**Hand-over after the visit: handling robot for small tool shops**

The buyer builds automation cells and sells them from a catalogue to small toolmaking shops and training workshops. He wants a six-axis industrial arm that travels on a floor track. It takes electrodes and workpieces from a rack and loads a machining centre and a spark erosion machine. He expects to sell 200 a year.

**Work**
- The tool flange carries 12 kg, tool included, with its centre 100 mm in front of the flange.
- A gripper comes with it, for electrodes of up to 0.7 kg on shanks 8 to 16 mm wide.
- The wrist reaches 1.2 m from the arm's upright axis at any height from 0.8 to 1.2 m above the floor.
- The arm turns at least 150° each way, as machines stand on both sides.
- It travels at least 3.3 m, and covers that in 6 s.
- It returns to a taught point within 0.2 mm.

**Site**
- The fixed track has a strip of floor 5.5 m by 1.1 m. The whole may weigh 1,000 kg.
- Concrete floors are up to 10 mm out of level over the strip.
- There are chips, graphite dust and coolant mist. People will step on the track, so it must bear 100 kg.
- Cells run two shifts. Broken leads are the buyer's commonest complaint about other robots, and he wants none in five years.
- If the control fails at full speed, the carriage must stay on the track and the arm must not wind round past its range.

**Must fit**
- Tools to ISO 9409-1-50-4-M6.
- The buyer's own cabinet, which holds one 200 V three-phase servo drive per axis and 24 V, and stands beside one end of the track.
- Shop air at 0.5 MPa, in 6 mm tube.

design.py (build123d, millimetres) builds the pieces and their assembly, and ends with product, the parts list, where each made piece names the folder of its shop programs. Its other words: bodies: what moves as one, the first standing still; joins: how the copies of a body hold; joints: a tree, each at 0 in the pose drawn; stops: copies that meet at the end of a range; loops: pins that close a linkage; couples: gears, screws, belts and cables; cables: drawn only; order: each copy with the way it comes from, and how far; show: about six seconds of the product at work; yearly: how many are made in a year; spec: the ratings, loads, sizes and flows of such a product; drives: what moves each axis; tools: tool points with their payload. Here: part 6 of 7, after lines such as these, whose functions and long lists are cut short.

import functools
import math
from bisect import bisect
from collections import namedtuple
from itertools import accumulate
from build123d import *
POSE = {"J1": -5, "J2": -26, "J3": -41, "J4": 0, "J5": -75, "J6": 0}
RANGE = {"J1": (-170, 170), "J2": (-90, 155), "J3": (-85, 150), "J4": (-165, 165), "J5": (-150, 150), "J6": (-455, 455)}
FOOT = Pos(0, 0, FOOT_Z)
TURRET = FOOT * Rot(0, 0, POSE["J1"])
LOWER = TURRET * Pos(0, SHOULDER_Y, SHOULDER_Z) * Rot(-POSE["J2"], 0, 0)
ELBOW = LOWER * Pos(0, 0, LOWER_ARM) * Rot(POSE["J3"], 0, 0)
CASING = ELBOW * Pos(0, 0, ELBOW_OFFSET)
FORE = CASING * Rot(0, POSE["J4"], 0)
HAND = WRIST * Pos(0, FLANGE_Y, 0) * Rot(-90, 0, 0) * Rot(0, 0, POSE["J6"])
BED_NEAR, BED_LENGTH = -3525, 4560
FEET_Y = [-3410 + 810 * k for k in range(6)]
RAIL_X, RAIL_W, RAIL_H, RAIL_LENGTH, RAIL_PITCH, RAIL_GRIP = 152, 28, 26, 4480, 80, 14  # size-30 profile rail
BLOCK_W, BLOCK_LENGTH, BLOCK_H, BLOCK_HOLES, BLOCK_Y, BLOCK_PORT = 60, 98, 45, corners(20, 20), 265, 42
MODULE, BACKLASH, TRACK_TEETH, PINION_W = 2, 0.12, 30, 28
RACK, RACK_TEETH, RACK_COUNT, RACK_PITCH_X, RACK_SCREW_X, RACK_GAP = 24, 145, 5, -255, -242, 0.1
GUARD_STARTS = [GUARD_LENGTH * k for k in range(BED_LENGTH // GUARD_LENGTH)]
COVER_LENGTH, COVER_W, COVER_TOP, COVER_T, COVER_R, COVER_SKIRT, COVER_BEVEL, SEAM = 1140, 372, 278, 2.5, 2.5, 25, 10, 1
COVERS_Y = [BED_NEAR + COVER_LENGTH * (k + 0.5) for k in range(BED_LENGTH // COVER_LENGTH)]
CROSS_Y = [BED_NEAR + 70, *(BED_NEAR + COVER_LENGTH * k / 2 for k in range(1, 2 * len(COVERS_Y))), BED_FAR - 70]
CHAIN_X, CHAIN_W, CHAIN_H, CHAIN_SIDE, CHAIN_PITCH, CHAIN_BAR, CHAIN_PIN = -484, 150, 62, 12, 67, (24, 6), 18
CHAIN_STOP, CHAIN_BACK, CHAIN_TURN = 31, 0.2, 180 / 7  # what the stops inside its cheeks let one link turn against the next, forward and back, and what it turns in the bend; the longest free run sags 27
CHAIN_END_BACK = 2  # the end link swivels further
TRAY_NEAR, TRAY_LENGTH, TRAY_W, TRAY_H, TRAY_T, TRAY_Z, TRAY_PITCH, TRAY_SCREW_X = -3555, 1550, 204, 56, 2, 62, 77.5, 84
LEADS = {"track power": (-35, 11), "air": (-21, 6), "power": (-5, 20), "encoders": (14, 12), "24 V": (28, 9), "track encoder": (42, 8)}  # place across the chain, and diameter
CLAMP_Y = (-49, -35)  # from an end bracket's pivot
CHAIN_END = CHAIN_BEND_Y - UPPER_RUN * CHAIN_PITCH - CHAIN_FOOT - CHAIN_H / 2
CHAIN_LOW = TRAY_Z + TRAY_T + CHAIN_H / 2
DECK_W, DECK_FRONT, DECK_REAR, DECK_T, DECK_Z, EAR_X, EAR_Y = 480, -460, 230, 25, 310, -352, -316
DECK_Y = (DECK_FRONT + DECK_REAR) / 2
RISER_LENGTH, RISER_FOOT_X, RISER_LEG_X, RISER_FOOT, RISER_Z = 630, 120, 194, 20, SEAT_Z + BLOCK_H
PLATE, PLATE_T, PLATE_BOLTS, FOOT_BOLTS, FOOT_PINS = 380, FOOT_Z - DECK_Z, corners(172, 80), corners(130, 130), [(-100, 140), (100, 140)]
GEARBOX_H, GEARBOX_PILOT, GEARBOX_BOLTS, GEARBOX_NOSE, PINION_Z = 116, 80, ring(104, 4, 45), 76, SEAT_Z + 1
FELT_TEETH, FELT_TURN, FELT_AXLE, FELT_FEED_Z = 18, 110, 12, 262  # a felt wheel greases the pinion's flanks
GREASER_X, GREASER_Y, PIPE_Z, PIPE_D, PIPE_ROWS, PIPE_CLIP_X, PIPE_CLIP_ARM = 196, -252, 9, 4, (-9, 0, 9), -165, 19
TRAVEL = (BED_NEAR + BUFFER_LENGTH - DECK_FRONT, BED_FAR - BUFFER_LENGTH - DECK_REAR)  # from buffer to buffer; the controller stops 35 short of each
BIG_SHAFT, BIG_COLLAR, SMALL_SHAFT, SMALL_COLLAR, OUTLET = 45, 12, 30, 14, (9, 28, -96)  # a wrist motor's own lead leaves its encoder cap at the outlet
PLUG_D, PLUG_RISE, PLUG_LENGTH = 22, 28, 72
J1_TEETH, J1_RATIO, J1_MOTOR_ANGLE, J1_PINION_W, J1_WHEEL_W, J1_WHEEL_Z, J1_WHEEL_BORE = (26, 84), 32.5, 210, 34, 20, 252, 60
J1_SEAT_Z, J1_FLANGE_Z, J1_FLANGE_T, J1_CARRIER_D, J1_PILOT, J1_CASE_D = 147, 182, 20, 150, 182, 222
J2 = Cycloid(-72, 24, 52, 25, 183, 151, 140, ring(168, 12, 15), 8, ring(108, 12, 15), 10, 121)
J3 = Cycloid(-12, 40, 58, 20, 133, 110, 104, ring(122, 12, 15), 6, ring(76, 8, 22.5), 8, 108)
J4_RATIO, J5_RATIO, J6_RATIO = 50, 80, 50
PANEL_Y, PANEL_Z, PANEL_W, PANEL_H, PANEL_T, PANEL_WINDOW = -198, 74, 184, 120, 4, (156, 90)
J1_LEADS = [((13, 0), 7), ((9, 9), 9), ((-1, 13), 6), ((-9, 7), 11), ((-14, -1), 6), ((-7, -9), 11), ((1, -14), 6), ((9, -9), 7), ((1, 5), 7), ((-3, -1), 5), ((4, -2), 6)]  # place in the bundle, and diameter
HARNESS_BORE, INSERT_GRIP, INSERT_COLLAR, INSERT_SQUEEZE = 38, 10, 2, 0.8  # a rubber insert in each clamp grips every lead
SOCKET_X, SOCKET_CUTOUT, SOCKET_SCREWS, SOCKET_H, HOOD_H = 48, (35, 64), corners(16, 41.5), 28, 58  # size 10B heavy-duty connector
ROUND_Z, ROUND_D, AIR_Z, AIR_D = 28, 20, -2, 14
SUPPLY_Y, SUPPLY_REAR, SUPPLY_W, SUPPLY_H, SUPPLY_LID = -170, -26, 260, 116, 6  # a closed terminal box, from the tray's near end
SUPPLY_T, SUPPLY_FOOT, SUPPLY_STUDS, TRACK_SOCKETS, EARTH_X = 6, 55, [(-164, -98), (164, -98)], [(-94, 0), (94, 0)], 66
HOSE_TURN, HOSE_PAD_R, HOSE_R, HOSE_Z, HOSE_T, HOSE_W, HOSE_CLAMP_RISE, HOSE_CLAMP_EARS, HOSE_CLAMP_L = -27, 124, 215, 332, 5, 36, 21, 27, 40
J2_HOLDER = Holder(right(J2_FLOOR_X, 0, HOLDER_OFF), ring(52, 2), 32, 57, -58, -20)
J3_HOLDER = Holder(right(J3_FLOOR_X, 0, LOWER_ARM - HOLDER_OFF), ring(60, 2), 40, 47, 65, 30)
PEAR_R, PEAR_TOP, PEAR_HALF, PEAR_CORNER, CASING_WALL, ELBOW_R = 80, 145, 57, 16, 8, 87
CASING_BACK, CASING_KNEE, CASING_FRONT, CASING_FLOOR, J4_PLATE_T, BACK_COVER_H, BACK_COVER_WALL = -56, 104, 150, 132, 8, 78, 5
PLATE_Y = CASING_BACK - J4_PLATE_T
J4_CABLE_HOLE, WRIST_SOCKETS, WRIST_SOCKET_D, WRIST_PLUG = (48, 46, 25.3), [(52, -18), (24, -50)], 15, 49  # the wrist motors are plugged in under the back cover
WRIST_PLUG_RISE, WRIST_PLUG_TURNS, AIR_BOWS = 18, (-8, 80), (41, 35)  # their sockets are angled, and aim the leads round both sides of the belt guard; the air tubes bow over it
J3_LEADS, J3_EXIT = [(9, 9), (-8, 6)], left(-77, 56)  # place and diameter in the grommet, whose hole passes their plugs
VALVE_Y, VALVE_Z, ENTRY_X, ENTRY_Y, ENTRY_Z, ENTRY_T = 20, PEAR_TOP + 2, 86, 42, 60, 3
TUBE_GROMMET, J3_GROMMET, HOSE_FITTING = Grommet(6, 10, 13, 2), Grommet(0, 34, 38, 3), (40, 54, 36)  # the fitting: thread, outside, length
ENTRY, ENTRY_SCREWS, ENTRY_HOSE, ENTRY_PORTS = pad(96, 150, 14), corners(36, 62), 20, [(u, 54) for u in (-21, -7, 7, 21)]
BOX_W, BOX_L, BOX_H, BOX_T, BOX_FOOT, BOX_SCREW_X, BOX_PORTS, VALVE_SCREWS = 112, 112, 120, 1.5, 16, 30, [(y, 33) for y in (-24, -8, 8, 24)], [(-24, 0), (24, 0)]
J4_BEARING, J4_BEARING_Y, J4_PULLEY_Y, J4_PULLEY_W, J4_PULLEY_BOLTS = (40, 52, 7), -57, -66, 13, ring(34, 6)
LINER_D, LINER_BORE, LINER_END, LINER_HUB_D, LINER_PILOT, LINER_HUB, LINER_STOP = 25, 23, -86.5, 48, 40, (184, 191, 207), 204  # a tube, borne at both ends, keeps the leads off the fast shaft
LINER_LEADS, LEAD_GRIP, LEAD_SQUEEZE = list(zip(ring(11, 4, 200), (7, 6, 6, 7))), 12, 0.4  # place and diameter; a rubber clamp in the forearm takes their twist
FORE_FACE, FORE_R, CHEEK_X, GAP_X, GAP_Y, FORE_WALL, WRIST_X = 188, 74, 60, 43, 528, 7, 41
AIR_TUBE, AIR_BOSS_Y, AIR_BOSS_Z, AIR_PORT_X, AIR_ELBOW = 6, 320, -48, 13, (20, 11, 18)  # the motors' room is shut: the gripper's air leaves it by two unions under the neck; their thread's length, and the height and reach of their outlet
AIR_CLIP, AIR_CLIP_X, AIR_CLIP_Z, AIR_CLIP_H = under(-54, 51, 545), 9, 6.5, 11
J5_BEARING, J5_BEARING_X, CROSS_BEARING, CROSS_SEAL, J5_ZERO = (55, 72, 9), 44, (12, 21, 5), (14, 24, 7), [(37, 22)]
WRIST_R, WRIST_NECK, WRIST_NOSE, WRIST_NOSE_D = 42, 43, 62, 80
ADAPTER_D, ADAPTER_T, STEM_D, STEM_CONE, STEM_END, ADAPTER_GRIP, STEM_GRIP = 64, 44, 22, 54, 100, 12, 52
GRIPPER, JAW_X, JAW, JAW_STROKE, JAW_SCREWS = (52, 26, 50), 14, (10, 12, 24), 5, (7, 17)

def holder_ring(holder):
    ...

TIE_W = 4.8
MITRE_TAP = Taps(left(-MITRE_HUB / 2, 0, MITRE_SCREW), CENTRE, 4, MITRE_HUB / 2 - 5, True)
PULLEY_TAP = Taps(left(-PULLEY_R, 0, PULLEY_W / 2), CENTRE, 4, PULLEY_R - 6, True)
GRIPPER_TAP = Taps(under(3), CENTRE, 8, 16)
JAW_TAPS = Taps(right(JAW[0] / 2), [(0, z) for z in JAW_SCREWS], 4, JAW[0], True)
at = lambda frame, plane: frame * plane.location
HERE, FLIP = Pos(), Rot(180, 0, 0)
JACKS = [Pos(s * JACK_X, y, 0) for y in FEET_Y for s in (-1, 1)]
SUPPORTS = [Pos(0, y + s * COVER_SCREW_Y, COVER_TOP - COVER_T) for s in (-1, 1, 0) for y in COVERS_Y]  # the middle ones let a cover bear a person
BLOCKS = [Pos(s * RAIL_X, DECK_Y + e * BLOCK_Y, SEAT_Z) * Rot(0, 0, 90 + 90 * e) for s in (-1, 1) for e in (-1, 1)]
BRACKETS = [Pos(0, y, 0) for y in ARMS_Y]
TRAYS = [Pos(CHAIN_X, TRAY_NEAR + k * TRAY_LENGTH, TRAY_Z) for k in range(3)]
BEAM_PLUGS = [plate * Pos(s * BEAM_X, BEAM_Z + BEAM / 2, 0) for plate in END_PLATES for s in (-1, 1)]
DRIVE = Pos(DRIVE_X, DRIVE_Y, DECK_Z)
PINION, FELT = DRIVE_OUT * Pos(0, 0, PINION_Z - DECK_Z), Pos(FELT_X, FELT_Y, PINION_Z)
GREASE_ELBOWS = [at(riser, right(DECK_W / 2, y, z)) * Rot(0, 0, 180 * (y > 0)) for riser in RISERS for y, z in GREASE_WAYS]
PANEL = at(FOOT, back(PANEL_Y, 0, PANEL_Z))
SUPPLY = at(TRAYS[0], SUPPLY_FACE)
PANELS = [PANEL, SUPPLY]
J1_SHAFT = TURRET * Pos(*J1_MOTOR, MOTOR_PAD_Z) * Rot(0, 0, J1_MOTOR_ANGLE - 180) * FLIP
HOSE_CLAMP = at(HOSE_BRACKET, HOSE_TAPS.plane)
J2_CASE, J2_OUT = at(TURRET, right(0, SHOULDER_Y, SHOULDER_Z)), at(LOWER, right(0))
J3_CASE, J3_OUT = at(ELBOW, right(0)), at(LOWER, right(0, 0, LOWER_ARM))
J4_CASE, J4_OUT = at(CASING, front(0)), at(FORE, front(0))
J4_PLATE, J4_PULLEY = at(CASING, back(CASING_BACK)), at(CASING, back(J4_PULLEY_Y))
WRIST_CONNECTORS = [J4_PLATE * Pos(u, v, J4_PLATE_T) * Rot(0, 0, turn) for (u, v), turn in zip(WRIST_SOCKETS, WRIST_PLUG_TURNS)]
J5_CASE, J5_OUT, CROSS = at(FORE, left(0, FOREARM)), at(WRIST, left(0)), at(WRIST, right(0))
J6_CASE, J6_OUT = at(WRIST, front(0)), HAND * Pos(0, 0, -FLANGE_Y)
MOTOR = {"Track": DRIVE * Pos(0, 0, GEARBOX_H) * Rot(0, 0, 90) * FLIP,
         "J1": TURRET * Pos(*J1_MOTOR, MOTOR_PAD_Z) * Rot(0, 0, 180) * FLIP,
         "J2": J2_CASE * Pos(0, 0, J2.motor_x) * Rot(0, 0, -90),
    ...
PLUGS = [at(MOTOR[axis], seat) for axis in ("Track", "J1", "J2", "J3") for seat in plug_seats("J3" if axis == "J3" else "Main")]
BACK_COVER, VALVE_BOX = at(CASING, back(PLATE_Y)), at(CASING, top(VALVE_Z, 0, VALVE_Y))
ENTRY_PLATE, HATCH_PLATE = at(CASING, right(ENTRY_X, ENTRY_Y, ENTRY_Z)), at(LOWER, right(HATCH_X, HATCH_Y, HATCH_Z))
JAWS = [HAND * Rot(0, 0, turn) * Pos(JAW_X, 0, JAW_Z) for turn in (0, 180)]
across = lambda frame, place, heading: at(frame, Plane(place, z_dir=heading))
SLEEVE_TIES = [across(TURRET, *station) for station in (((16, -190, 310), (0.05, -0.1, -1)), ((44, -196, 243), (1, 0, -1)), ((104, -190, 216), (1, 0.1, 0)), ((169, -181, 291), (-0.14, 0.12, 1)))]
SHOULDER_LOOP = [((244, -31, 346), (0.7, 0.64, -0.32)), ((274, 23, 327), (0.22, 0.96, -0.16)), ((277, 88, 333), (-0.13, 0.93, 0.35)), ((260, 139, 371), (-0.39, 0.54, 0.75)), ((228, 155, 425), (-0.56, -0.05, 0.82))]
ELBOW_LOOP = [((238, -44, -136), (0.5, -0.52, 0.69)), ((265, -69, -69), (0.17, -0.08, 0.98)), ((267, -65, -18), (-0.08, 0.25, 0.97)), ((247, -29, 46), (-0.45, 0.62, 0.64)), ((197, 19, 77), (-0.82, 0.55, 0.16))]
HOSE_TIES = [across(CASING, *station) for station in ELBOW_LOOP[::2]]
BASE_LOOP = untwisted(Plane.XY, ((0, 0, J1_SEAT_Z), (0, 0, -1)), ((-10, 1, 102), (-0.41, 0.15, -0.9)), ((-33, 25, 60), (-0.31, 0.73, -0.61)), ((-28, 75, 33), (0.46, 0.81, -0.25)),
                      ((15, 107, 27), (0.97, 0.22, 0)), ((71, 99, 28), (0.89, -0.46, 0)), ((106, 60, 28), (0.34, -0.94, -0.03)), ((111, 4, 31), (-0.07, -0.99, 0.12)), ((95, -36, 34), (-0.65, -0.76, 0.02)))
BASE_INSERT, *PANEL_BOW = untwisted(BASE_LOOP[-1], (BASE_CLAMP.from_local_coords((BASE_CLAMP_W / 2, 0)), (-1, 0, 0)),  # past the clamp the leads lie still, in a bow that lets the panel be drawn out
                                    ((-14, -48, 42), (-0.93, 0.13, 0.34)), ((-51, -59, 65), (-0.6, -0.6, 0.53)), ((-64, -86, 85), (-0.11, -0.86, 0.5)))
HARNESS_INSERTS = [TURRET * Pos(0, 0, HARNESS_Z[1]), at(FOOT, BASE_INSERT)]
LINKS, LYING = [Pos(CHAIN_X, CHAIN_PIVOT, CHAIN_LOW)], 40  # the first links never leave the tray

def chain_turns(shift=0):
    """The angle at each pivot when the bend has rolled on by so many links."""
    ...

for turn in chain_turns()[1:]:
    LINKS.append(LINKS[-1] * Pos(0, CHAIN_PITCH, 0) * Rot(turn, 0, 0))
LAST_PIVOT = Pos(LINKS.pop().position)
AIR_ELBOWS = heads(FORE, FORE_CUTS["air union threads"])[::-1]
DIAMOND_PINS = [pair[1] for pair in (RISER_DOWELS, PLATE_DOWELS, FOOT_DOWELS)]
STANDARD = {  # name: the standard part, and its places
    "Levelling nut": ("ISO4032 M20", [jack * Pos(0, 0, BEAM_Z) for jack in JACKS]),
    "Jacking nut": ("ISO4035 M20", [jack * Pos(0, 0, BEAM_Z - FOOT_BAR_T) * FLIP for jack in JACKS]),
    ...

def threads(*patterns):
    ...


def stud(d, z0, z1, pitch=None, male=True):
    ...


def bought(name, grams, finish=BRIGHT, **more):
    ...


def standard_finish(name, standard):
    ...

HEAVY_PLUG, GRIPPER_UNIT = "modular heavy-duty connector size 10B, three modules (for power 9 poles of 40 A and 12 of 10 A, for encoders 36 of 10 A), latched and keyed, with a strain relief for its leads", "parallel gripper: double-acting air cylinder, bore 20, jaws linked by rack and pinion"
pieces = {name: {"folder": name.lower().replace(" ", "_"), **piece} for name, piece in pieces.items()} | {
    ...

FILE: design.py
    "J4 bearing outer": bought("ball bearing 6808-2RS, 40 x 52 x 7", 21),
    "J4 bearing inner": bought("ball bearing 6808-2RS, 40 x 52 x 7", 12),
    "J5 bearing outer": bought("ball bearing 6811-2RS, 55 x 72 x 9", 53),
    "J5 bearing inner": bought("ball bearing 6811-2RS, 55 x 72 x 9", 30),
    "Cross bearing outer": {"bought": "BEARING 6801"},
    "Cross bearing inner": {"bought": "BEARING 6801"},
    "Pulley": bought("timing pulley HTD 5M, 24 teeth, flanged, for 9 mm belt, bore 14 H7 with keyway", 45, "aluminium", threads=threads(PULLEY_TAP)),
    "Driven pulley": bought("timing pulley HTD 5M, 24 teeth, without flanges, bore 14 H7 with keyway", 36, "aluminium", threads=threads(PULLEY_TAP)),
    "J4 pulley": bought("timing pulley HTD 5M, 36 teeth, without flanges, bored and drilled to order", 55, "aluminium"),
    "J4 belt": bought("toothed belt HTD 330-5M-9", 11, "black rubber", material="rubber CR"),
    "Wrist connector": bought("keyed push-pull connector size 2B, 12 poles, 250 V 7 A, with a screened pair: angled socket, straight plug with collet", 60, "nickel", threads=stud(WRIST_SOCKET_D, 0, -J4_PLATE_T - 12, 1)),
    "Wrist connector nut": bought("lock nut M15x1", 4, "nickel", threads=stud(WRIST_SOCKET_D, 0, 4, 1, False)),
    "J5 belt": bought("toothed belt HTD 455-5M-9", 15, "black rubber", material="rubber CR"),
    "J6 belt": bought("toothed belt HTD 600-5M-9", 20, "black rubber", material="rubber CR"),
    "Mitre gear": bought("hardened mitre gear, module 1.5, 20 teeth, bore 12 H7 with keyway", 60, threads=threads(MITRE_TAP)),
    "Mitre key": bought("parallel key DIN 6885 A 4 x 4 x 14", 1.6),
    "Pulley key": bought("parallel key DIN 6885 A 5 x 5 x 12", 2.1),
    "Hose fitting": bought("latching fitting for 40 mm corrugated hose, M40x1.5, IP66, with a strain relief for the leads", 45, "black plastic", material="PA6", threads=stud(HOSE_FITTING[0], 0, -12, 1.5)),
    "Hose fitting nut": bought("lock nut M40x1.5", 14, "nickel", threads=stud(HOSE_FITTING[0], 0, 4, 1.5, False)),
    "J3 grommet": bought("split rubber grommet for leads of 9 and 6 mm, for a 34 hole in 8 mm", 14, "black rubber", material="rubber NBR"),
    "Entry grommet": bought("rubber grommet, bore 6, for a 10 hole in 3 mm", 0.5, "black rubber", material="rubber NBR"),
    "Valve grommet": bought("rubber grommet, bore 6, for a 10 hole in 1.5 mm", 0.4, "black rubber", material="rubber NBR"),
    "Valve": bought("5/2 solenoid valve 24 V 1 W on its sub-base", 260, "aluminium"),
    "Gripper body": bought(GRIPPER_UNIT, 200, "aluminium", threads=threads(GRIPPER_TAP)),
    "Gripper jaw": bought(GRIPPER_UNIT, 30, threads=threads(JAW_TAPS)),
} | {name: {"bought": standard} | standard_finish(name, standard) for name, (standard, _) in STANDARD.items()}

COUNT = {"Cross member": len(CROSS_Y), "Foot bar": len(FEET_Y), "Beam plug": len(BEAM_PLUGS), "End plate": 2, "Cover support": len(SUPPORTS), "Levelling screw": len(JACKS), "Floor plate": len(JACKS), "Guide rail": 2, "Chain link": len(LINKS),
         "Rack": RACK_COUNT, "Rack guard": len(GUARD_STARTS), "Checker cover": len(COVERS_Y), "Tray bracket": len(BRACKETS), "Guide block": len(BLOCKS), "Riser": 2, "Diamond pin": len(DIAMOND_PINS), "Shaft washer": 2, "Grease elbow": len(GREASE_ELBOWS), "Cable clamp": 2, "Eyebolt": 2, "Stop pin": 2, "Hose tie": len(HOSE_TIES), "Sleeve tie": len(SLEEVE_TIES), "Track socket": 2, "Track socket nut": 2, "Plug hood": 2,
         "Board spacer": 2, "Base clamp half": 2, "Entry grommet": len(ENTRY_PORTS), "Valve grommet": len(BOX_PORTS), "Motor plate": 2, "Wrist motor": 2, "Wrist connector": 2, "Wrist connector nut": 2, "Belt gasket": 2, "Belt cover": 2, "Air elbow": 2, "Cross bearing outer": 2, "Cross bearing inner": 2, "Gripper jaw": 2} | {name: len(places) for name, (_, places) in STANDARD.items()}


def copies(names):
    """Copies from a list such as "Base, Pulley-2, Motor plug-3..4"; a bare name stands for all its copies."""
    out = []
    for item in names.split(", "):
        name, _, numbers = item.partition("-")
        first, _, last = numbers.partition("..")
        out += [f"{name}-{k}" for k in (range(int(first), int(last or first) + 1) if numbers else range(1, COUNT.get(name, 1) + 1))]
    return out


bodies = {name: copies(names) for name, names in {
    "bed": "Left beam",
    "carriage": "Guide block, Riser, Block screw, Grease elbow, Felt axle, Shaft washer-2, Felt axle screw, Carriage plate, Riser screw, Deck dowel, Diamond pin, Robot plate, Robot plate screw, Robot dowel, Foot washer, Foot screw, Pinion guard, Pinion guard screw, "
                "Chain end, Cable clamp-2, Chain bracket, Chain bracket screw, Chain end screw, Grease block, Grease block screw, Pipe clip, Pipe clip screw, Gearbox housing, Gearbox screw, Backlash screw, Main motor-1, Track motor screw, Motor plug-1..2, "
                "Base cover, Base cover screw, Base clamp half, Base clamp screw, Harness insert-2, "
                "Base, Cable tube, Tube ring seal, Cable tube screw, Earth lug-1, Earth screw-1, Connector panel, Panel screw, Socket-1..2, Socket screw-1..8, Plug hood, Signal connector, Signal connector nut, Air union, Air union nut, "
                "Board spacer, Battery board, Board screw, J1 reducer carrier, J1 carrier screw",
    "track pinion": "Gearbox output, Track pinion, Track pinion screw",
    "felt wheel": "Felt wheel",
    "track rotor": "Main rotor-1, Gearbox input",
    "turret": "Turret, J1 reducer case, J1 ring seal, J1 case screw, Hose bracket, Hose bracket screw, Hose clamp, Hose clamp screw, Harness clamp, Harness insert-1, Harness clamp screw, Cable tube seal, Main motor-2..3, J1 motor screw, J2 motor screw, Motor plug-3..6, Turret grease plug, "
              "Stop pad, J1 stop pin, J1 buffer, J1 stop screw, Eyebolt, Sleeve tie, J2 reducer case, J2 ring seal, J2 case screw",
    "J1 wheel": "J1 reducer input, J1 wheel, J1 wheel screw",
    "J1 rotor": "Main rotor-2, J1 pinion, Shaft washer-1, Pinion screw",
    "J2 rotor": "Main rotor-3, J2 reducer input, J2 input screw",
    "lower arm": "Lower arm, J2 reducer output, J2 output screw, J3 reducer output, J3 output screw, J2 output washer, J3 output washer, Hub grease plug, Stop pin, Arm hatch, Hatch screw, "
                 "Shoulder hose holder, Shoulder holder screw, Elbow hose holder, Elbow holder screw",
    "elbow": "Elbow, J3 reducer case, J3 ring seal, J3 case screw, J3 motor, J3 motor screw, Motor plug-7..8, Elbow grease plug, Cable entry plate, Hose fitting, Hose fitting nut, Hose tie, J3 grommet, Entry grommet, Entry plate screw, Valve pan, Valve grommet, Valve, Valve screw, Valve hood, "
             "Valve hood screw, J4 plate, Cable bush, J4 plate screw, J4 plate dowel, J4 diamond pin, Wrist connector, Wrist connector nut, J4 motor, J4 motor screw, J4 motor plate, J4 tension screw, J4 belt, Belt guard, Belt guard screw, "
             "J4 bearing outer, Back cover, Back cover screw, J4 reducer case, J4 reducer screw, J4 stop pin",
    "J3 rotor": "J3 rotor, J3 reducer input, J3 input screw",
    "J4 rotor": "J4 rotor, Pulley-3, Pulley set screw-3",
    "J4 shaft": "J4 shaft, J4 wave generator, J4 shaft screw, J4 bearing inner, J4 pulley, J4 pulley screw",
    "forearm": "Forearm, J4 reducer output, Liner hub, J4 liner, Lead clamp, J4 output screw, Air elbow, Air clip, Air clip screw, Drain plug, Motor plate, Motor plate screw, Wrist motor, Wrist motor screw, J5 belt, J6 belt, Belt gasket, Belt cover, Belt cover screw, J5 reducer case, J5 case screw, J5 bearing outer",
    "J5 rotor": "Wrist rotor-1, Pulley-1, Pulley set screw-1",
    "J5 input": "J5 wave generator, Driven pulley-1, Pulley set screw-4",
    "J6 rotor": "Wrist rotor-2, Pulley-2, Pulley set screw-2",
    "wrist": "Wrist housing, Wrist grease plug, J5 reducer output, J5 output screw, J5 hub, J5 hub screw, J5 trunnion, Trunnion screw, J5 bearing inner, Cross bearing outer, Cross shaft seal, J6 reducer case, J6 case screw",
    "cross shaft": "Cross shaft, Mitre key, Pulley key, Cross bearing inner, Driven pulley-2, Pulley set screw-5, Mitre gear-1, Mitre set screw-1",
    "J6 input": "J6 wave generator, Mitre gear-2, Mitre set screw-2",
    "hand": "Tool flange, J6 reducer output, Tool flange screw, Tool dowel, Gripper adapter, Adapter screw, Gripper body, Gripper dowel, Gripper screw",
    "right jaw": "Gripper jaw-1, Finger-1, Finger screw-1..2",
    "left jaw": "Gripper jaw-2, Finger-2, Finger screw-3..4",
    **{f"link {k}": f"Chain link-{k + 1}" for k in range(LYING, len(LINKS))},
}.items()}

X, Y, Z = Vector(1, 0, 0), Vector(0, 1, 0), Vector(0, 0, 1)


def point(frame, *xyz):
    return [round(v, 3) for v in (frame * Pos(*xyz)).position]


def way(frame, direction):
    return [round(v, 6) for v in (frame * Pos(direction)).position - frame.position]


def hinge(name, on, moves, frame, z=0, axis=Z):
    joint = {"name": name, "type": "hinge", "on": on, "moves": moves, "at": point(frame, 0, 0, z), "axis": way(frame, axis)}
    return joint | ({"range": [limit - POSE[name] for limit in RANGE[name]]} if name in RANGE else {})


joints = [
    {"name": "track", "type": "slide", "on": "bed", "moves": "carriage", "at": [0, DECK_Y, RISER_Z], "axis": [0, 1, 0], "range": list(TRAVEL)},
    hinge("track pinion", "carriage", "track pinion", DRIVE),
    hinge("felt wheel", "carriage", "felt wheel", FELT, RACK / 2),
    hinge("track rotor", "carriage", "track rotor", DRIVE, GEARBOX_H),
    hinge("J1", "carriage", "turret", TURRET, J1_FLANGE_Z),
    hinge("J1 wheel", "turret", "J1 wheel", TURRET, J1_FLANGE_Z),
    hinge("J1 rotor", "turret", "J1 rotor", J1_SHAFT, 0, -Z),
    hinge("J2", "turret", "lower arm", J2_CASE, J2.seat, -Z),  # the arm's own range, past which its pin meets the turret; the elbow would reach the cover at 132 degrees, so the controller keeps all links out of a zone round the track
    hinge("J2 rotor", "turret", "J2 rotor", J2_CASE, J2.motor_x, -Z),
    hinge("J3", "lower arm", "elbow", J3_CASE, J3.seat),
    hinge("J3 rotor", "elbow", "J3 rotor", J3_CASE, J3.motor_x),
    hinge("J4", "elbow", "forearm", J4_CASE, CASING_FRONT + 24),
    hinge("J4 shaft", "elbow", "J4 shaft", J4_CASE, J4_BEARING_Y),
    hinge("J4 rotor", "elbow", "J4 rotor", MOTOR["J4"], 0, -Z),
    hinge("J5", "forearm", "wrist", CROSS),
    hinge("J5 input", "forearm", "J5 input", CROSS, -CHEEK_X),
    hinge("J5 rotor", "forearm", "J5 rotor", MOTOR["J5"], 0, -Z),
    hinge("J6", "wrist", "hand", J6_CASE, WRIST_NOSE + 10),  # the bare flange's range; with the gripper's tubes on, the controller keeps it within one turn
    hinge("J6 input", "wrist", "J6 input", J6_CASE, WRIST_NOSE),
    hinge("cross shaft", "wrist", "cross shaft", CROSS, J5_BEARING_X),
    hinge("J6 rotor", "forearm", "J6 rotor", MOTOR["J6"]),
    *({"name": name, "type": "slide", "on": "hand", "moves": name, "at": point(jaw, 0, 0, 0), "axis": way(jaw, X), "range": [-JAW_STROKE, JAW_STROKE]} for name, jaw in zip(("right jaw", "left jaw"), JAWS)),
    *(hinge(f"link {k}", f"link {k - 1}" if k > LYING else "bed", f"link {k}", LINKS[k], axis=X) | {"range": [-turn - (CHAIN_END_BACK if k == len(LINKS) - 1 else CHAIN_BACK * (k > LYING)), CHAIN_STOP - turn], "limp": True}
      for k, turn in enumerate(chain_turns()[:-1]) if k >= LYING),
]


def couple(follows, drive, ratio, between, **more):
    return {"follows": follows, "drive": drive, "between": copies(between), **({"ratio": ratio} if ratio else {}), **more}


couples = [
    couple("track pinion", "track", -360 / (math.pi * MODULE * TRACK_TEETH), "Track pinion, Rack-4"),
    couple("felt wheel", "track pinion", -TRACK_TEETH / FELT_TEETH, "Felt wheel, Track pinion"),
    couple("track rotor", "track pinion", 10, "Gearbox input, Gearbox output", unit=True),
    couple("J1 wheel", "J1", -J1_RATIO, "J1 reducer input, J1 reducer carrier", unit=True),
    couple("J1 rotor", "J1 wheel", -J1_TEETH[1] / J1_TEETH[0], "J1 pinion, J1 wheel"),
    couple("J2 rotor", "J2", J2.ratio, "J2 reducer input, J2 reducer output", unit=True),
    couple("J3 rotor", "J3", -J3.ratio, "J3 reducer input, J3 reducer output", unit=True),
    couple("J4 shaft", "J4", -J4_RATIO, "J4 wave generator, J4 reducer output", unit=True),
    couple("J4 rotor", "J4 shaft", None, "Pulley-3, J4 pulley", belt="J4 belt-1"),
    couple("J5 input", "J5", -J5_RATIO, "J5 wave generator, J5 reducer output", unit=True),
    couple("J5 rotor", "J5 input", None, "Pulley-1, Driven pulley-1", belt="J5 belt-1"),
    couple("J6 input", "J6", -J6_RATIO, "J6 wave generator, J6 reducer output", unit=True),
    couple("cross shaft", "J6 input", -1, "Mitre gear-1, Mitre gear-2"),
    couple("J6 rotor", "cross shaft", None, "Pulley-2, Driven pulley-2", belt="J6 belt-1"),  # this rotor also turns one for one with J5, which the controller adds
    couple("left jaw", "right jaw", 1, "Gripper jaw-2, Gripper jaw-1", unit=True),
]


def drive(joint, by, rated, peak, speed, **more):
    return {"joint": joint, "by": copies(by), "rated": rated, "peak": peak, "speed": speed, "brake": True, **more}


drives = [  # the lesser of what the motor gives through its gearing and what the reducer is rated for
    drive("track", "Main motor-1, Main rotor-1", 2000, 5000, 670),
    drive("J1", "Main motor-2, Main rotor-2", 490, 1225, 260),
    drive("J2", "Main motor-3, Main rotor-3", 600, 1500, 230),
    drive("J3", "J3 motor, J3 rotor", 245, 612, 260),
    drive("J4", "J4 motor, J4 rotor", 39, 98, 470),
    drive("J5", "Wrist motor-1, Wrist rotor-1", 34, 74, 470),
    drive("J6", "Wrist motor-2, Wrist rotor-2", 16, 34, 700, **{"with": "J5"}),
    drive("right jaw", "Gripper body, Gripper jaw-1", 65, 75, 50, brake=False),
]


def joined(kind, ones, others):
    return [[a, b, kind] for a in copies(ones) for b in copies(others)]


joins = [
    *joined("weld", "Cross member-1..5, Foot bar-1..3, Joint plate-1", "Left beam, Right beam"),  # MAG fillet welds, stitched along the strips; all welding is done before the seats are milled
    *joined("weld", "Cross member-6..9, Foot bar-4..6, Joint plate-2", "Far left beam, Far right beam"),
    *joined("weld", "Rack strip", "Left beam"), *joined("weld", "Rail strip", "Right beam"), *joined("weld", "Far rack strip", "Far left beam"), *joined("weld", "Far rail strip", "Far right beam"),
    *([plug, tube, "weld"] for plug, tube in zip(copies("Beam plug"), copies("Left beam, Right beam, Far right beam, Far left beam"))),
    *([f"Cover support-{k}", f"Cross member-{round(2 * (place.position.Y - BED_NEAR) / COVER_LENGTH) + 1}", "weld"] for k, place in enumerate(SUPPORTS, 1)),
    *joined("press", "Bed dowel", "Joint plate-1"), *joined("press", "Deck dowel, Diamond pin-1..2", "Carriage plate"),
    *joined("press", "Robot dowel, Diamond pin-3", "Robot plate"), *joined("press", "Tool dowel", "Tool flange"), *joined("press", "Gripper dowel", "Gripper body"), *joined("press", "Cable tube seal", "Turret"),
    *joined("snap", "J3 grommet", "Elbow"), *joined("snap", "Entry grommet", "Cable entry plate"), *joined("snap", "Valve grommet", "Valve pan"),
    *joined("glue", "Liner hub", "J4 reducer output, J4 liner"), *joined("glue", "Cable bush", "J4 plate"),  # retaining compound
    *joined("glue", "J1 buffer", "J1 stop pin"),
    *joined("press", "Harness insert-1", "Harness clamp"), *joined("clamp", "Harness insert-2", "Base clamp half"),
    *joined("press", "Lead clamp", "J4 liner"), *joined("press", "J4 plate dowel, J4 diamond pin, J4 stop pin", "Elbow"), *joined("press", "J4 bearing inner", "J4 shaft"),
    *joined("press", "J5 bearing inner, Cross shaft seal", "J5 trunnion"),
    *joined("press", "Cross bearing outer", "J5 trunnion"), *joined("press", "Cross bearing inner", "Cross shaft"),
]


def put(names, direction=None, travel=60, frame=HERE):
    return {"put": [names] if names[0] == "@" else copies(names), **({"from": way(frame, direction), "travel": travel} if direction else {})}


def screw(name, numbers="", travel=None, then=None):
    """Puts standard parts along their own axis; then: the move that brings them there from the side."""
    standard, places = STANDARD[name]
    chosen = copies(name + numbers)
    step = put(name + numbers, Z, travel or float(standard.partition("x")[2] or 20) + 10, places[int(chosen[0].rpartition("-")[2]) - 1])
    return {"put": chosen, "path": [[step["travel"] * v for v in step["from"]], list(then)]} if then else step


def group(name, *steps):
    return {"group": name, "steps": list(steps)}


def plugs(first):
    return [put(f"Motor plug-{k}", Z, 20, PLUGS[k - 1]) for k in (first + 1, first)]


def rail_screws(hidden):
    """The screws beside the guide blocks, or those under them, for which the blocks are pushed aside."""
    under_block = lambda place: any((place.position - b.position).length < BLOCK_LENGTH / 2 + 12 for b in BLOCKS)
    step = screw("Rail screw")
    step["put"] = [name for name, place in zip(step["put"], STANDARD["Rail screw"][1]) if under_block(place) == hidden]
    return step | ({"aside": {name: [0, 2 * RAIL_PITCH, 0] for name in copies("Guide block")}} if hidden else {})


def tray_studs(numbers):
    return [screw("Tray stud", numbers), put("Tray stud nut" + numbers, Z, 110), put("Tray jacking nut" + numbers, -Z, 60)]


def connectors(k):
    panel = PANELS[k - 1]
    return [put(f"Socket-{2 * k - 1}..{2 * k}", Z, 30, panel), screw("Socket screw", f"-{8 * k - 7}..{8 * k}"),
            put(f"Signal connector-{k}, Air union-{k}", Z, 30, panel), put(f"Signal connector nut-{k}, Air union nut-{k}", -Z, 30, panel)]


def wrist_drive(k, axis):
    frame = MOTOR[axis]
    return group(f"{axis} drive", put(f"Wrist motor-{k}, Wrist rotor-{k}"), put(f"Motor plate-{k}", Z, 40, frame), screw("Wrist motor screw", f"-{4 * k - 3}..{4 * k}", 120),
                 put(f"Pulley-{k}", Z, 30, frame), screw("Pulley set screw", f"-{k}"))


order = [
    group("far bed",
          put("Far left beam"), put("Cross member-6..9, Joint plate-2", X), put("Far right beam", X), put("Foot bar-4..6", -Z), put("Far rack strip, Far rail strip", Z),
          put("Cover support-4, Cover support-7..8, Cover support-11..12", Z), put("Beam plug-3..4", Y, 30)),
    group("bed",
          put("Left beam"), put("Cross member-1..5", X), put("Joint plate-1", Y), put("Right beam", X), put("Foot bar-1..3", -Z), put("Rack strip, Rail strip", Z),
          put("Cover support-1..3, Cover support-5..6, Cover support-9..10", Z), put("Beam plug-1..2", -Y, 30), screw("Bed dowel"), put("@far bed", Y), screw("Bed screw"), put("Bed nut", -Y, 200),
          put("Earth lug-2", -X, 20), screw("Earth screw", "-2"), put("Tray bracket", -X), screw("Tray bracket screw"), *tray_studs("-1..6"),
          put("Tray-1", Z), put("Tray-2", Z), put("Tray-3", Z), screw("Tray screw")),
    put("Floor plate"), put("Levelling screw", Z, 30), put("Jacking nut", Z, 110), put("@bed", Z, 120), put("Levelling nut", Z, 100),
    put("Guide rail, Guide block", Z, 200), rail_screws(False), rail_screws(True),
    put("End plate-1", -Y, 30), screw("End plate screw", "-1..4"), put("End plate-2", Y, 30), screw("End plate screw", "-5..8"),
    *(put(f"Rack-{k + 1}", Z) for k in range(RACK_COUNT)), screw("Rack screw"), put("Rack guard", Z), screw("Rack guard screw"),
    put("Riser", Z, 120), screw("Block screw"), put("Grease elbow-1..2", -X, 20), put("Grease elbow-3..4", X, 20), put("Checker cover", Z), screw("Cover screw"), put("Buffer-1..2", Y, 30), put("Buffer-3..4", -Y, 30),
    group("carriage",
          put("Carriage plate"), screw("Deck dowel", "-1"), put("Diamond pin-1", -Z, 30), screw("Deck dowel", "-2"), put("Diamond pin-2", Z, 30),
          put("Gearbox housing, Gearbox output, Gearbox input", Z, 150), screw("Gearbox screw"), screw("Backlash screw"), put("Track pinion", -Z), screw("Track pinion screw"),
          put("Felt axle, Felt wheel", -Z, 30), put("Shaft washer-2", -Z, 20), screw("Felt axle screw"),
          put("Main motor-1, Main rotor-1", Z), screw("Track motor screw", travel=240), *plugs(1), put("Pinion guard", -X, 180), screw("Pinion guard screw")),
    group("robot plate", put("Robot plate"), screw("Robot dowel"), put("Diamond pin-3", Z, 30)),
    put("@carriage", Z, 160), screw("Riser screw"), put("@robot plate", Z), screw("Robot plate screw"), put("Grease block, Pipe clip", Z), screw("Grease block screw"), screw("Pipe clip screw"),
    put("Chain bracket", Z), screw("Chain bracket screw"), *({"put": copies("Chain anchor, Chain link, Chain end")[k::2], "in_place": "opened"} for k in (0, 1)),  # the links snap together
    group("supply box", put("Supply box"), *connectors(2), put("Track socket", -Y, 30), put("Track socket nut", Y, 30), put("Supply lid", Z), screw("Supply lid screw")),
    group("supply", put("Supply bracket"), *tray_studs("-7..8"), put("@supply box", Z, 130), screw("Supply box screw")),
    put("@supply", -Y, 70), screw("Chain anchor screw"), put("Chain anchor nut", -Z, 15), screw("Chain end screw"), put("Cable clamp", Z),
    group("J1 reducer", put("J1 reducer carrier, J1 reducer case, J1 reducer input"), put("J1 ring seal", Z), put("J1 wheel", Z), screw("J1 wheel screw")),
    *(group(f"{axis} reducer", put(f"{axis} reducer case, {axis} reducer output, {axis} reducer input"), put(f"{axis} ring seal", -Z, 100, case)) for axis, case in (("J2", J2_CASE), ("J3", J3_CASE))),
    group("cable tube", put("Cable tube"), put("Tube ring seal", Z, 180)),
    group("base cover", put("Base cover"), put("Base clamp half-1", Z), put("Harness insert-2", Z), put("Base clamp half-2", Z), screw("Base clamp screw")),  # shut on the leads with J1 at zero
    group("J1 drive", put("Main motor-2, Main rotor-2"), put("J1 pinion", -Z), put("Shaft washer-1", -Z), screw("Pinion screw")),
    group("turret",
          put("Turret"), put("Cable tube seal", -Z, 120), put("@J1 reducer", -Z, 120), screw("J1 case screw"), screw("Turret grease plug"), put("Stop pad", Z, 30), put("Eyebolt-1", -X, 20, TURRET), put("Eyebolt-2", X, 20, TURRET),
          put("J1 stop pin", -Z, 70), screw("J1 stop screw"), put("J1 buffer", -Z, 40), put("Hose bracket", Z), screw("Hose bracket screw"), put("Hose clamp, Harness clamp", Z), screw("Hose clamp screw"), screw("Harness clamp screw"),
          put("@J2 reducer", X, 180, TURRET), screw("J2 case screw"),
          put("Main motor-3, Main rotor-3", -X, 70, TURRET), screw("J2 motor screw", travel=240), screw("J2 input screw"), put("@J1 drive", Z, 80), screw("J1 motor screw", travel=240), *plugs(3), *plugs(5)),
    group("panel",
          put("Connector panel"), *connectors(1), put("Plug hood", Z, 30, PANEL),
          put("Board spacer", -Z, 20, PANEL), put("Battery board", -Z, 20, PANEL), screw("Board screw")),
    group("J6 reducer", put("J6 reducer case, J6 reducer output, J6 wave generator"), put("Mitre gear-2", -Z, 40, J6_CASE), screw("Mitre set screw", "-2")),
    group("cross shaft", put("Cross shaft"), put("Cross bearing outer-2, Cross bearing inner-2", -Z, 60, CROSS)),
    group("trunnion",  # a sleeve presses the first cross bearing in by its outer ring; a flat one presses both rings of the second, while the anvil backs trunnion and shaft
          put("J5 trunnion"), put("J5 bearing outer, J5 bearing inner", -Z, 30, CROSS), put("@cross shaft", Z, 70, CROSS), put("Cross bearing outer-1, Cross bearing inner-1", -Z, 35, CROSS),
          put("Cross shaft seal", Z, 30, CROSS), put("Mitre key, Pulley key", X, 10, CROSS), put("Mitre gear-1", -Z, 40, CROSS), screw("Mitre set screw", "-1")),
    group("wrist", put("Wrist housing"), screw("Wrist grease plug", "-1"), screw("Wrist grease plug", "-2")),
    group("J5 reducer", put("J5 reducer case, J5 reducer output, J5 wave generator"), put("J5 hub", X, 20, FORE), screw("J5 output screw")),
    wrist_drive(1, "J5"), wrist_drive(2, "J6"),
    group("J4 reducer", put("J4 reducer case, J4 reducer output, J4 wave generator"), put("Liner hub", Y, 20, FORE), put("J4 liner", -Y, 70, FORE), put("Lead clamp", Y, 20, FORE)),

    group("forearm",
          put("Forearm"), put("Air elbow, Air clip", -Z, 30, FORE), screw("Air clip screw"), screw("Drain plug"),
          put("@wrist", Y, 130, FORE), put("@J5 reducer", -X, 50, FORE), screw("J5 case screw"), screw("J5 hub screw", travel=110),
          put("@J6 reducer", Z, 70, J6_CASE), screw("J6 case screw"), put("Tool flange", Z, 20, HAND), screw("Tool flange screw"), screw("Tool dowel"),
          put("@trunnion", X, 70, FORE), screw("Trunnion screw"), put("Driven pulley-1", -X, 30, FORE), screw("Pulley set screw", "-4"), put("Driven pulley-2", X, 30, FORE), screw("Pulley set screw", "-5"),
          put("@J5 drive", -X, 130, FORE), screw("Motor plate screw", "-1..4"), put("@J6 drive", X, 130, FORE), screw("Motor plate screw", "-5..8"),  # tightened once the belts are slipped on and tensioned
          put("J5 belt, J6 belt") | {"in_place": "wound"}, put("Belt gasket-1", -X, 40, FORE), put("Belt cover-1", -X, 40, FORE), screw("Belt cover screw", "-1..6"),
          put("Belt gasket-2", X, 40, FORE), put("Belt cover-2", X, 40, FORE), screw("Belt cover screw", "-7..12"),
          put("@J4 reducer", -Y, 30, FORE), screw("J4 output screw"), put("J4 shaft", -Y, 250, FORE), screw("J4 shaft screw", travel=230), put("J4 bearing outer, J4 bearing inner", -Y, 40, FORE)),  # the bearing goes on warm
    group("J4 motor", put("J4 motor, J4 rotor"), put("J4 motor plate", -Y, 40, CASING), screw("J4 motor screw", travel=160)),
    group("J4 drive",
          put("J4 plate"), put("Cable bush, Wrist connector", -Y, 30, CASING), put("Wrist connector nut", Y, 20, CASING), put("@J4 motor", Y, 50, CASING), screw("J4 tension screw"),
          put("Pulley-3", -Y, 30, CASING), screw("Pulley set screw", "-3")),
    group("cable entry", put("Cable entry plate"), put("Entry grommet", X, 15, CASING), put("Hose fitting", X, 15, CASING), put("Hose fitting nut", -X, 15, CASING)),
    group("elbow",
          put("Elbow"), screw("J4 stop pin"), put("@J3 reducer", X, 120, CASING), screw("J3 case screw"), put("J3 motor, J3 rotor", -X, 90, CASING), screw("J3 motor screw", travel=220), screw("J3 input screw"),
          *plugs(7), screw("Elbow grease plug"), put("@forearm", Y, 260, CASING), screw("J4 reducer screw"), screw("J4 plate dowel"), put("J4 diamond pin", -Y, 22, CASING), put("@J4 drive", -Y, 170, CASING), screw("J4 plate screw"),
          put("J4 pulley", -Y, 40, CASING), screw("J4 pulley screw"), put("J4 belt") | {"in_place": "wound"}, put("Belt guard", -Y, 30, CASING), screw("Belt guard screw"), put("Back cover", -Y, 60, CASING), screw("Back cover screw"),
          put("@cable entry", X, 20, CASING), screw("Entry plate screw"), put("J3 grommet", -X, 20, CASING),
          put("Valve pan", Z, 20, CASING), put("Valve grommet", X, 15, CASING), put("Valve", Z, 130, CASING), screw("Valve screw"), put("Valve hood", Z, 130, CASING), screw("Valve hood screw")),
    group("lower arm", put("Lower arm"), put("Stop pin", -X, 30, LOWER), put("Arm hatch", X, 20, LOWER), screw("Hatch screw"), screw("Hub grease plug")),
    group("arm",
          put("Base"), put("@turret", Z), screw("J1 carrier screw"), put("@cable tube", -Z, 320), screw("Cable tube screw"), put("Earth lug-1", -Z), screw("Earth screw", "-1"),
          put("Harness insert-1", Z, 20), put("@base cover", -Z, 80), screw("Base cover screw"), put("@panel", -Y), screw("Panel screw"),
          put("@lower arm", X, 60, TURRET), screw("J2 output washer"), screw("J2 output screw"), put("@elbow", -X, 60, TURRET), screw("J3 output washer"), screw("J3 output screw"),
          put("Shoulder hose holder, Elbow hose holder", X, 90, TURRET), screw("Shoulder holder screw"), screw("Elbow holder screw"), put("Hose tie, Sleeve tie") | {"in_place": "tied"}),
    put("@arm", Z), *(screw(name, f"-{k}", 60, (0, 3 * y, 0)) for name in ("Foot washer", "Foot screw") for k, (_, y) in enumerate(FOOT_BOLTS, 1)),
    group("gripper", put("Gripper body, Gripper jaw"), put("Gripper dowel", -Z, 15, HAND), put("Gripper adapter", -Z, 20, HAND), screw("Gripper screw")),
    put("@gripper", Z, 20, HAND), screw("Adapter screw", travel=66, then=way(HAND, 90 * Y)),
    put("Finger-1", X, 30, JAWS[0]), screw("Finger screw", "-1..2"), put("Finger-2", X, 30, JAWS[1]), screw("Finger screw", "-3..4"),
]

# ---------------------------------------------------------------- electrics and air
# Rails, all from the controller's cabinet, which is left out; the cables end in the sockets of the terminal box at the fixed end of the drag chain:
#   200 V three-phase from seven servo drives, behind the cabinet's breaker: 11.3 A rated and 29 A peak to the track, J1 and J2 (1.5 mm2), 6.6 and 15 A to J3 (1 mm2), 2.8 and 9 A to J4, 1.6 and 6 A to J5 and J6 (0.5 mm2)
#   the drives limit the large motors to these peaks, at which their reducers give their peak torque
#   24 V 4 A from the cabinet's fused supply: seven brakes, each on its drive's brake output (0.3 to 0.6 A), and the valve on a digital output (0.05 A)
#   5 V 1 A from the drives' encoder ports: seven absolute encoders; while the power is off, the 3.6 V cell on the battery board, behind its diode and limiting resistor, keeps the counts of the arm's six, and a cell in the cabinet that of the track's
#   protective earth: a core of each motor lead to its motor, and a lead from the sockets to a screw of its own on the bed and another in the base
#   air at 0.5 MPa; without current the valve keeps the gripper shut
# Track motor: its own power and brake cable and encoder cable, each from a round socket of its own. Arm: power trunk to the left socket, encoder trunk to the right one, the 24 V of brakes and valve to the round one.
# From the sockets one power and one encoder lead go to each of J1, J2 and J3, and one hybrid lead to each of J4, J5 and J6; the last two end in the J4 plate, where the wrist motors' own leads are plugged in.
# The ten leads through J1 are torsion-rated PUR robot cable, for +-360 degrees a metre and bends of 5 diameters, and the air tube is soft polyurethane; between the two clamps they lie greased and untied in their sleeve
# The wrist motors' leads are of the same cable; they twist all the way from the clamp in the J4 liner to the collets of their plugs, and lie greased and untied in a loop each under the back cover
# The stop buttons on the cabinet and the pendant open both safe-torque-off channels of all drives and the 24 V of the brakes.

PALE, DARK, AIR, EARTH = "#b9babd plastic", "black rubber", "#3d9be9 plastic", "#8fbf2f plastic"


def path(body, frame, *stations):
    """Stations (place, heading) in a frame, fast to a body."""
    return [(body, (frame * Pos(place)).position, Vector(way(frame, Vector(heading))).normalized()) for place, heading in stations]


def beside(stations, distance, turn):
    """The way of one lead in a bundle, at a distance from the bundle's middle."""
    side, out = stations[0][2].cross(X + 0.1 * Y).normalized().rotate(Axis((0, 0, 0), stations[0][2]), turn), []
    for body, place, heading in stations:
        side = (side - heading * side.dot(heading)).normalized()
        out.append((body, place + side * distance, heading))
    return out


def cable(d, finish, stations):
    return {"d": d, "finish": finish, "through": [[body, [round(v, 2) for v in place], [round(v, 3) for v in heading]] for body, place, heading in stations]}


def out_of_box(x):
    return path("bed", TRAYS[0], *(((x, SUPPLY_REAR + y, CHAIN_LOW - TRAY_Z), Y) for y in (-PANEL_T, 14)))


def in_chain(lead, u, v, onward, finish=PALE):
    """From the terminal box through the chain and its two clamps."""
    x, d = LEADS[lead]
    links = [station for k in (0, *range(LYING - 1, len(LINKS), 2)) for station in path(f"link {k}" if k >= LYING else "bed", LINKS[k], ((x, CHAIN_PITCH / 2, 0), Y))]
    start = path("bed", SUPPLY, ((u, v, -12), -Z)) + out_of_box(x) + path("bed", LINKS[0], ((x, CLAMP_Y[0] - 2, 0), Y))
    return cable(d, finish, start + links + path("carriage", LAST_PIVOT, ((x, CLAMP_Y[1] + 2, 0), -Y), ((x, CHAIN_END - LAST_PIVOT.position.Y, 0), -Y)) + onward)


def to_panel(k, u, v, reach, swing):
    """From the chain across the carriage, in a bow that ends in a plug on the base's panel."""
    y = PANEL_Y - PANEL_T - reach
    return (path("carriage", HERE, ((-400 + 4 * k, -50, 372 + 9 * k), (0.7, -1, -0.2)), ((-232 + 6 * k, -250, 340 + 12 * k), (0.7, -1, -0.1)), ((u - 0.8 * swing, y - swing, 342 + 6 * k + v / 2), (1, 0, 0.2)))
            + path("carriage", PANEL, ((u, v, PANEL_T + reach), -Z)))


def into_plug(body, k):
    return path(body, PLUGS[k - 1], ((0, PLUG_LENGTH - 13, PLUG_RISE), -Y))


def in_base(sections, x, y):
    return [station for section in sections for station in path("carriage", at(FOOT, section), ((x, y, 0), Z))]


def between_clamps(x=0, y=0):
    """The length that takes J1's twist: from the base's clamp round the loop and up the tube."""
    return in_base([BASE_INSERT, *BASE_LOOP[::-1]], x, y) + path("turret", HARNESS_INSERTS[0], ((x, y, -INSERT_GRIP), Z))


def up_the_tube(k, u, v):
    """From the back of the panel through both clamps of J1, on place k of eleven."""
    x, y = J1_LEADS[k][0]
    return path("carriage", PANEL, ((u, v, -12), -Z)) + in_base([*PANEL_BOW[::-1], BASE_INSERT.offset(-INSERT_GRIP)], x, y) + between_clamps(x, y) + path("turret", HARNESS_INSERTS[0], ((x, y, 0), Z))


def through(body, *rings, ends=(-TIE_W / 2, TIE_W / 2)):
    return [station for frame in rings for station in path(body, frame, *(((0, 0, z), Z) for z in ends))]


def through_holder(holder):
    return through("lower arm", at(LOWER, holder.floor) * holder_ring(holder), ends=(-9, 9))


IN_CLAMP = path("turret", HOSE_CLAMP, *(((0, s * HOSE_CLAMP_L / 2, HOSE_CLAMP_RISE), Y) for s in (-1, 1)))
SLEEVE_WAY = path("turret", TURRET, ((4, -4, 350), (0.1, -0.3, 1)), ((14, -95, 402), (0, -1, 0))) + through("turret", *SLEEVE_TIES) + IN_CLAMP[:1]
SHOULDER_WAY = IN_CLAMP[1:] + path("turret", TURRET, *SHOULDER_LOOP) + through_holder(J2_HOLDER)
ARM_WAY = path("lower arm", LOWER, ((146, 13, 68), (0, 0.28, 1)), ((150, 60, 290), (0, 0.1, 1)), ((136, 44, 490), (-0.08, -0.25, 1)), ((130, 20, 552), (0.03, -0.5, 1)))
HOSE_WAY = (through_holder(J3_HOLDER) + through("elbow", *(across(CASING, *station) for station in ELBOW_LOOP), ends=(-0.5, 0.5))
            + path("elbow", ENTRY_PLATE, *(((0, ENTRY_HOSE, ENTRY_T + z), -Z) for z in (HOSE_FITTING[2], 6))))


def to_elbow(k, u, v):
    """One of the seven leads that reach the elbow's room."""
    return up_the_tube((1, 2, 7, 0, 8, 9, 10)[k], u, v) + beside(SLEEVE_WAY + SHOULDER_WAY + ARM_WAY + HOSE_WAY, 8 * (k < 6), 60 * k)


WRIST_LOOPS = [[((52, 83, 28), (-0.36, 0.92, 0.08)), ((19, 119, 36), (-0.92, 0.38, 0.21)), ((-32, 116, 50), (-0.8, -0.53, 0.29)),
                ((-54, 73, 67), (0, -0.94, 0.3)), ((-33, 27, 74), (0.66, -0.8, -0.08)), ((-13, 5, 59), (0.47, -0.45, -0.76))],
               [((-47, -30, 26), (-0.71, 0.7, 0)), ((-59, -5, 25), (-0.11, 1, -0.06)), ((-54, 78, 22), (0.28, 0.94, 0.2)), ((-21, 110, 36), (0.92, 0.22, 0.34)),
                ((16, 100, 56), (0.6, -0.63, 0.49)), ((25, 61, 74), (-0.24, -0.98, 0.24)), ((5, 16, 61), (-0.36, -0.61, -0.7))]]


def through_j4(k, mouth):
    """One of the four leads that run through the hollow shaft, straight from y = mouth to the clamp."""
    u, v = LINER_LEADS[k][0]
    return path("elbow", CASING, ((u, mouth, v), Y)) + path("forearm", FORE, *(((u, LINER_HUB[2] + y, v), Y) for y in (-LEAD_GRIP - 2, 4)))


def over_guard(k, x, z):
    """An air tube's bow from (x, z) on the J4 plate into the liner, and on through it."""
    (u, v), mouth = LINER_LEADS[k][0], PLATE_Y - AIR_BOWS[k - 1]
    return path("elbow", CASING, ((x, mouth, z), -Y), (((x + u) / 2, mouth - 25, (z + v) / 2), (u - x, 0, v - z))) + through_j4(k, mouth)


def to_wrist_socket(k, *stations):
    return path("elbow", CASING, *stations) + path("elbow", WRIST_CONNECTORS[k], ((0, 0, -J4_PLATE_T - 12), Z))


def wrist_lead(axis, k, place, *stations):
    loop = path("elbow", WRIST_CONNECTORS[k], ((0, WRIST_PLUG, WRIST_PLUG_RISE), Y)) + path("elbow", J4_PLATE, *WRIST_LOOPS[k])
    return loop + through_j4(place, LINER_END) + path("forearm", FORE, *stations) + path("forearm", MOTOR[axis], (OUTLET, -X))


def valve_tube(k):
    """From the valve's port k out of the box and back into the elbow."""
    (y, z), (u, v) = BOX_PORTS[k], ENTRY_PORTS[k]
    return (path("elbow", VALVE_BOX, ((22, y, z + BOX_T), X), ((90, y, z + BOX_T), X), ((150 + 7 * k, y + 14, -2), -Z)) + path("elbow", ENTRY_PLATE, ((u, v, 14), -Z), ((u, v, -8), -Z)))


def to_valve(port):
    """From the hose's end round in the elbow's room, out through a grommet, and to the valve."""
    u, v = ENTRY_PORTS[port]
    turn = path("elbow", ENTRY_PLATE, ((0.55 * u, 0.55 * v + 0.45 * ENTRY_HOSE, -25), (u, v - ENTRY_HOSE, 0)))
    return turn + [(body, place, -heading) for body, place, heading in valve_tube(port)[::-1]]


def to_air_port(k):
    """Through J4, and into the inner end of a union."""
    u, v = J4_CABLE_HOLE[0] + 4 - 8 * k, J4_CABLE_HOLE[1] - 4 + 8 * k
    return (path("elbow", CASING, ((u, -30, v), -Y)) + over_guard(1 + k, u, v)
            + path("forearm", FORE, (((2 * k - 1) * AIR_PORT_X, AIR_BOSS_Y - 26, -2), Y)) + path("forearm", AIR_ELBOWS[k], ((0, 0, -AIR_ELBOW[0]), Z)))


def to_gripper(k):
    """From a union along the forearm's underside, through the clip, and in a loose loop round the hand."""
    return (path("forearm", AIR_ELBOWS[k], ((0, -AIR_ELBOW[2], AIR_ELBOW[1]), -Y)) + path("forearm", FORE, ((15 + 22 * k, 440, -62), (0.35, 1, 0)))
            + path("forearm", at(FORE, AIR_CLIP), *((((2 * k - 1) * AIR_CLIP_X, y, AIR_CLIP_Z), -Y) for y in (8, -8))) + path("forearm", FORE, ((58 + 14 * k, 620, -92 - 4 * k), (0.2, 1, 0)), ((69 + 5 * k, 692, -77 - 10 * k), Y))
            + path("hand", HAND, ((66, -50, 20 + 12 * k), (-0.2, 0.3, 1)), ((0, -30, 50 + 22 * k), -X), ((-76 - 4 * k, -8, 72 + 16 * k), (-0.1, 0.2, 1)), ((-GRIPPER[0] / 2 - 9, 0, STEM_END + 12 + 14 * k), X)))


def to_j3(k):
    y = J3_EXIT.origin.Y + J3_LEADS[k][0]
    return (path("elbow", CASING, ((42, (y + ENTRY_Y) / 2, 10), (-0.3, 0, -1)), ((0, y, -34), -X)) + path("elbow", at(CASING, J3_EXIT), *(((J3_LEADS[k][0], 0, z), Z) for z in (-CASING_WALL - 4, 4)))
            + path("elbow", CASING, ((-114, 76 - 14 * k, -40), (0, 0.2 + 0.5 * k, -1)))
            + path("elbow", ELBOW, ((-66, 88 + 9 * k, 0), (0.3, 0, -1)), ((-42 + 9 * k, 0, -88), -Y), ((-36 + 9 * k, -104, -56 + 20 * k), (0, 0, 1))) + into_plug("elbow", 7 + k))


def grease_pipe(side, row, z, onward):
    """From the distributor over the deck's edge, down the riser's side to the height z, and along it."""
    x, y, along = side * (DECK_W / 2 + 7), GREASER_Y + PIPE_ROWS[row], 1 if PIPE_ROWS[row] > 0 else -1
    return cable(PIPE_D, "nickel", path("carriage", HERE, ((GREASER_X - 3 + 21 * side, y, DECK_Z + PIPE_Z), side * X), ((x - 16 * side, y, DECK_Z + PIPE_Z), side * X), ((x, y, DECK_Z + PIPE_Z - 16), -Z),
                                        ((x, y, z + 18), -Z), ((x, y + 18 * along, z), along * Y)) + onward)


def to_turret_motor(plug, *stations):
    return path("turret", TURRET, *stations) + into_plug("turret", plug)


cables = [
    in_chain("power", -SOCKET_X, -18, to_panel(0, -SOCKET_X, -8, SOCKET_H + HOOD_H, 78)),
    in_chain("encoders", SOCKET_X, -20, to_panel(1, SOCKET_X, -8, SOCKET_H + HOOD_H, 112)),
    in_chain("24 V", 0, ROUND_Z, to_panel(2, 0, ROUND_Z, 52, 128)),
    in_chain("air", 0, AIR_Z, to_panel(-1, 0, AIR_Z, 22, 168), AIR),
    in_chain("track power", *TRACK_SOCKETS[0], path("carriage", HERE, ((-370, -90, 392), (0.4, -1, 0)), ((-290, -232, 440), (0.2, -1, 0.35))) + into_plug("carriage", 1), DARK),
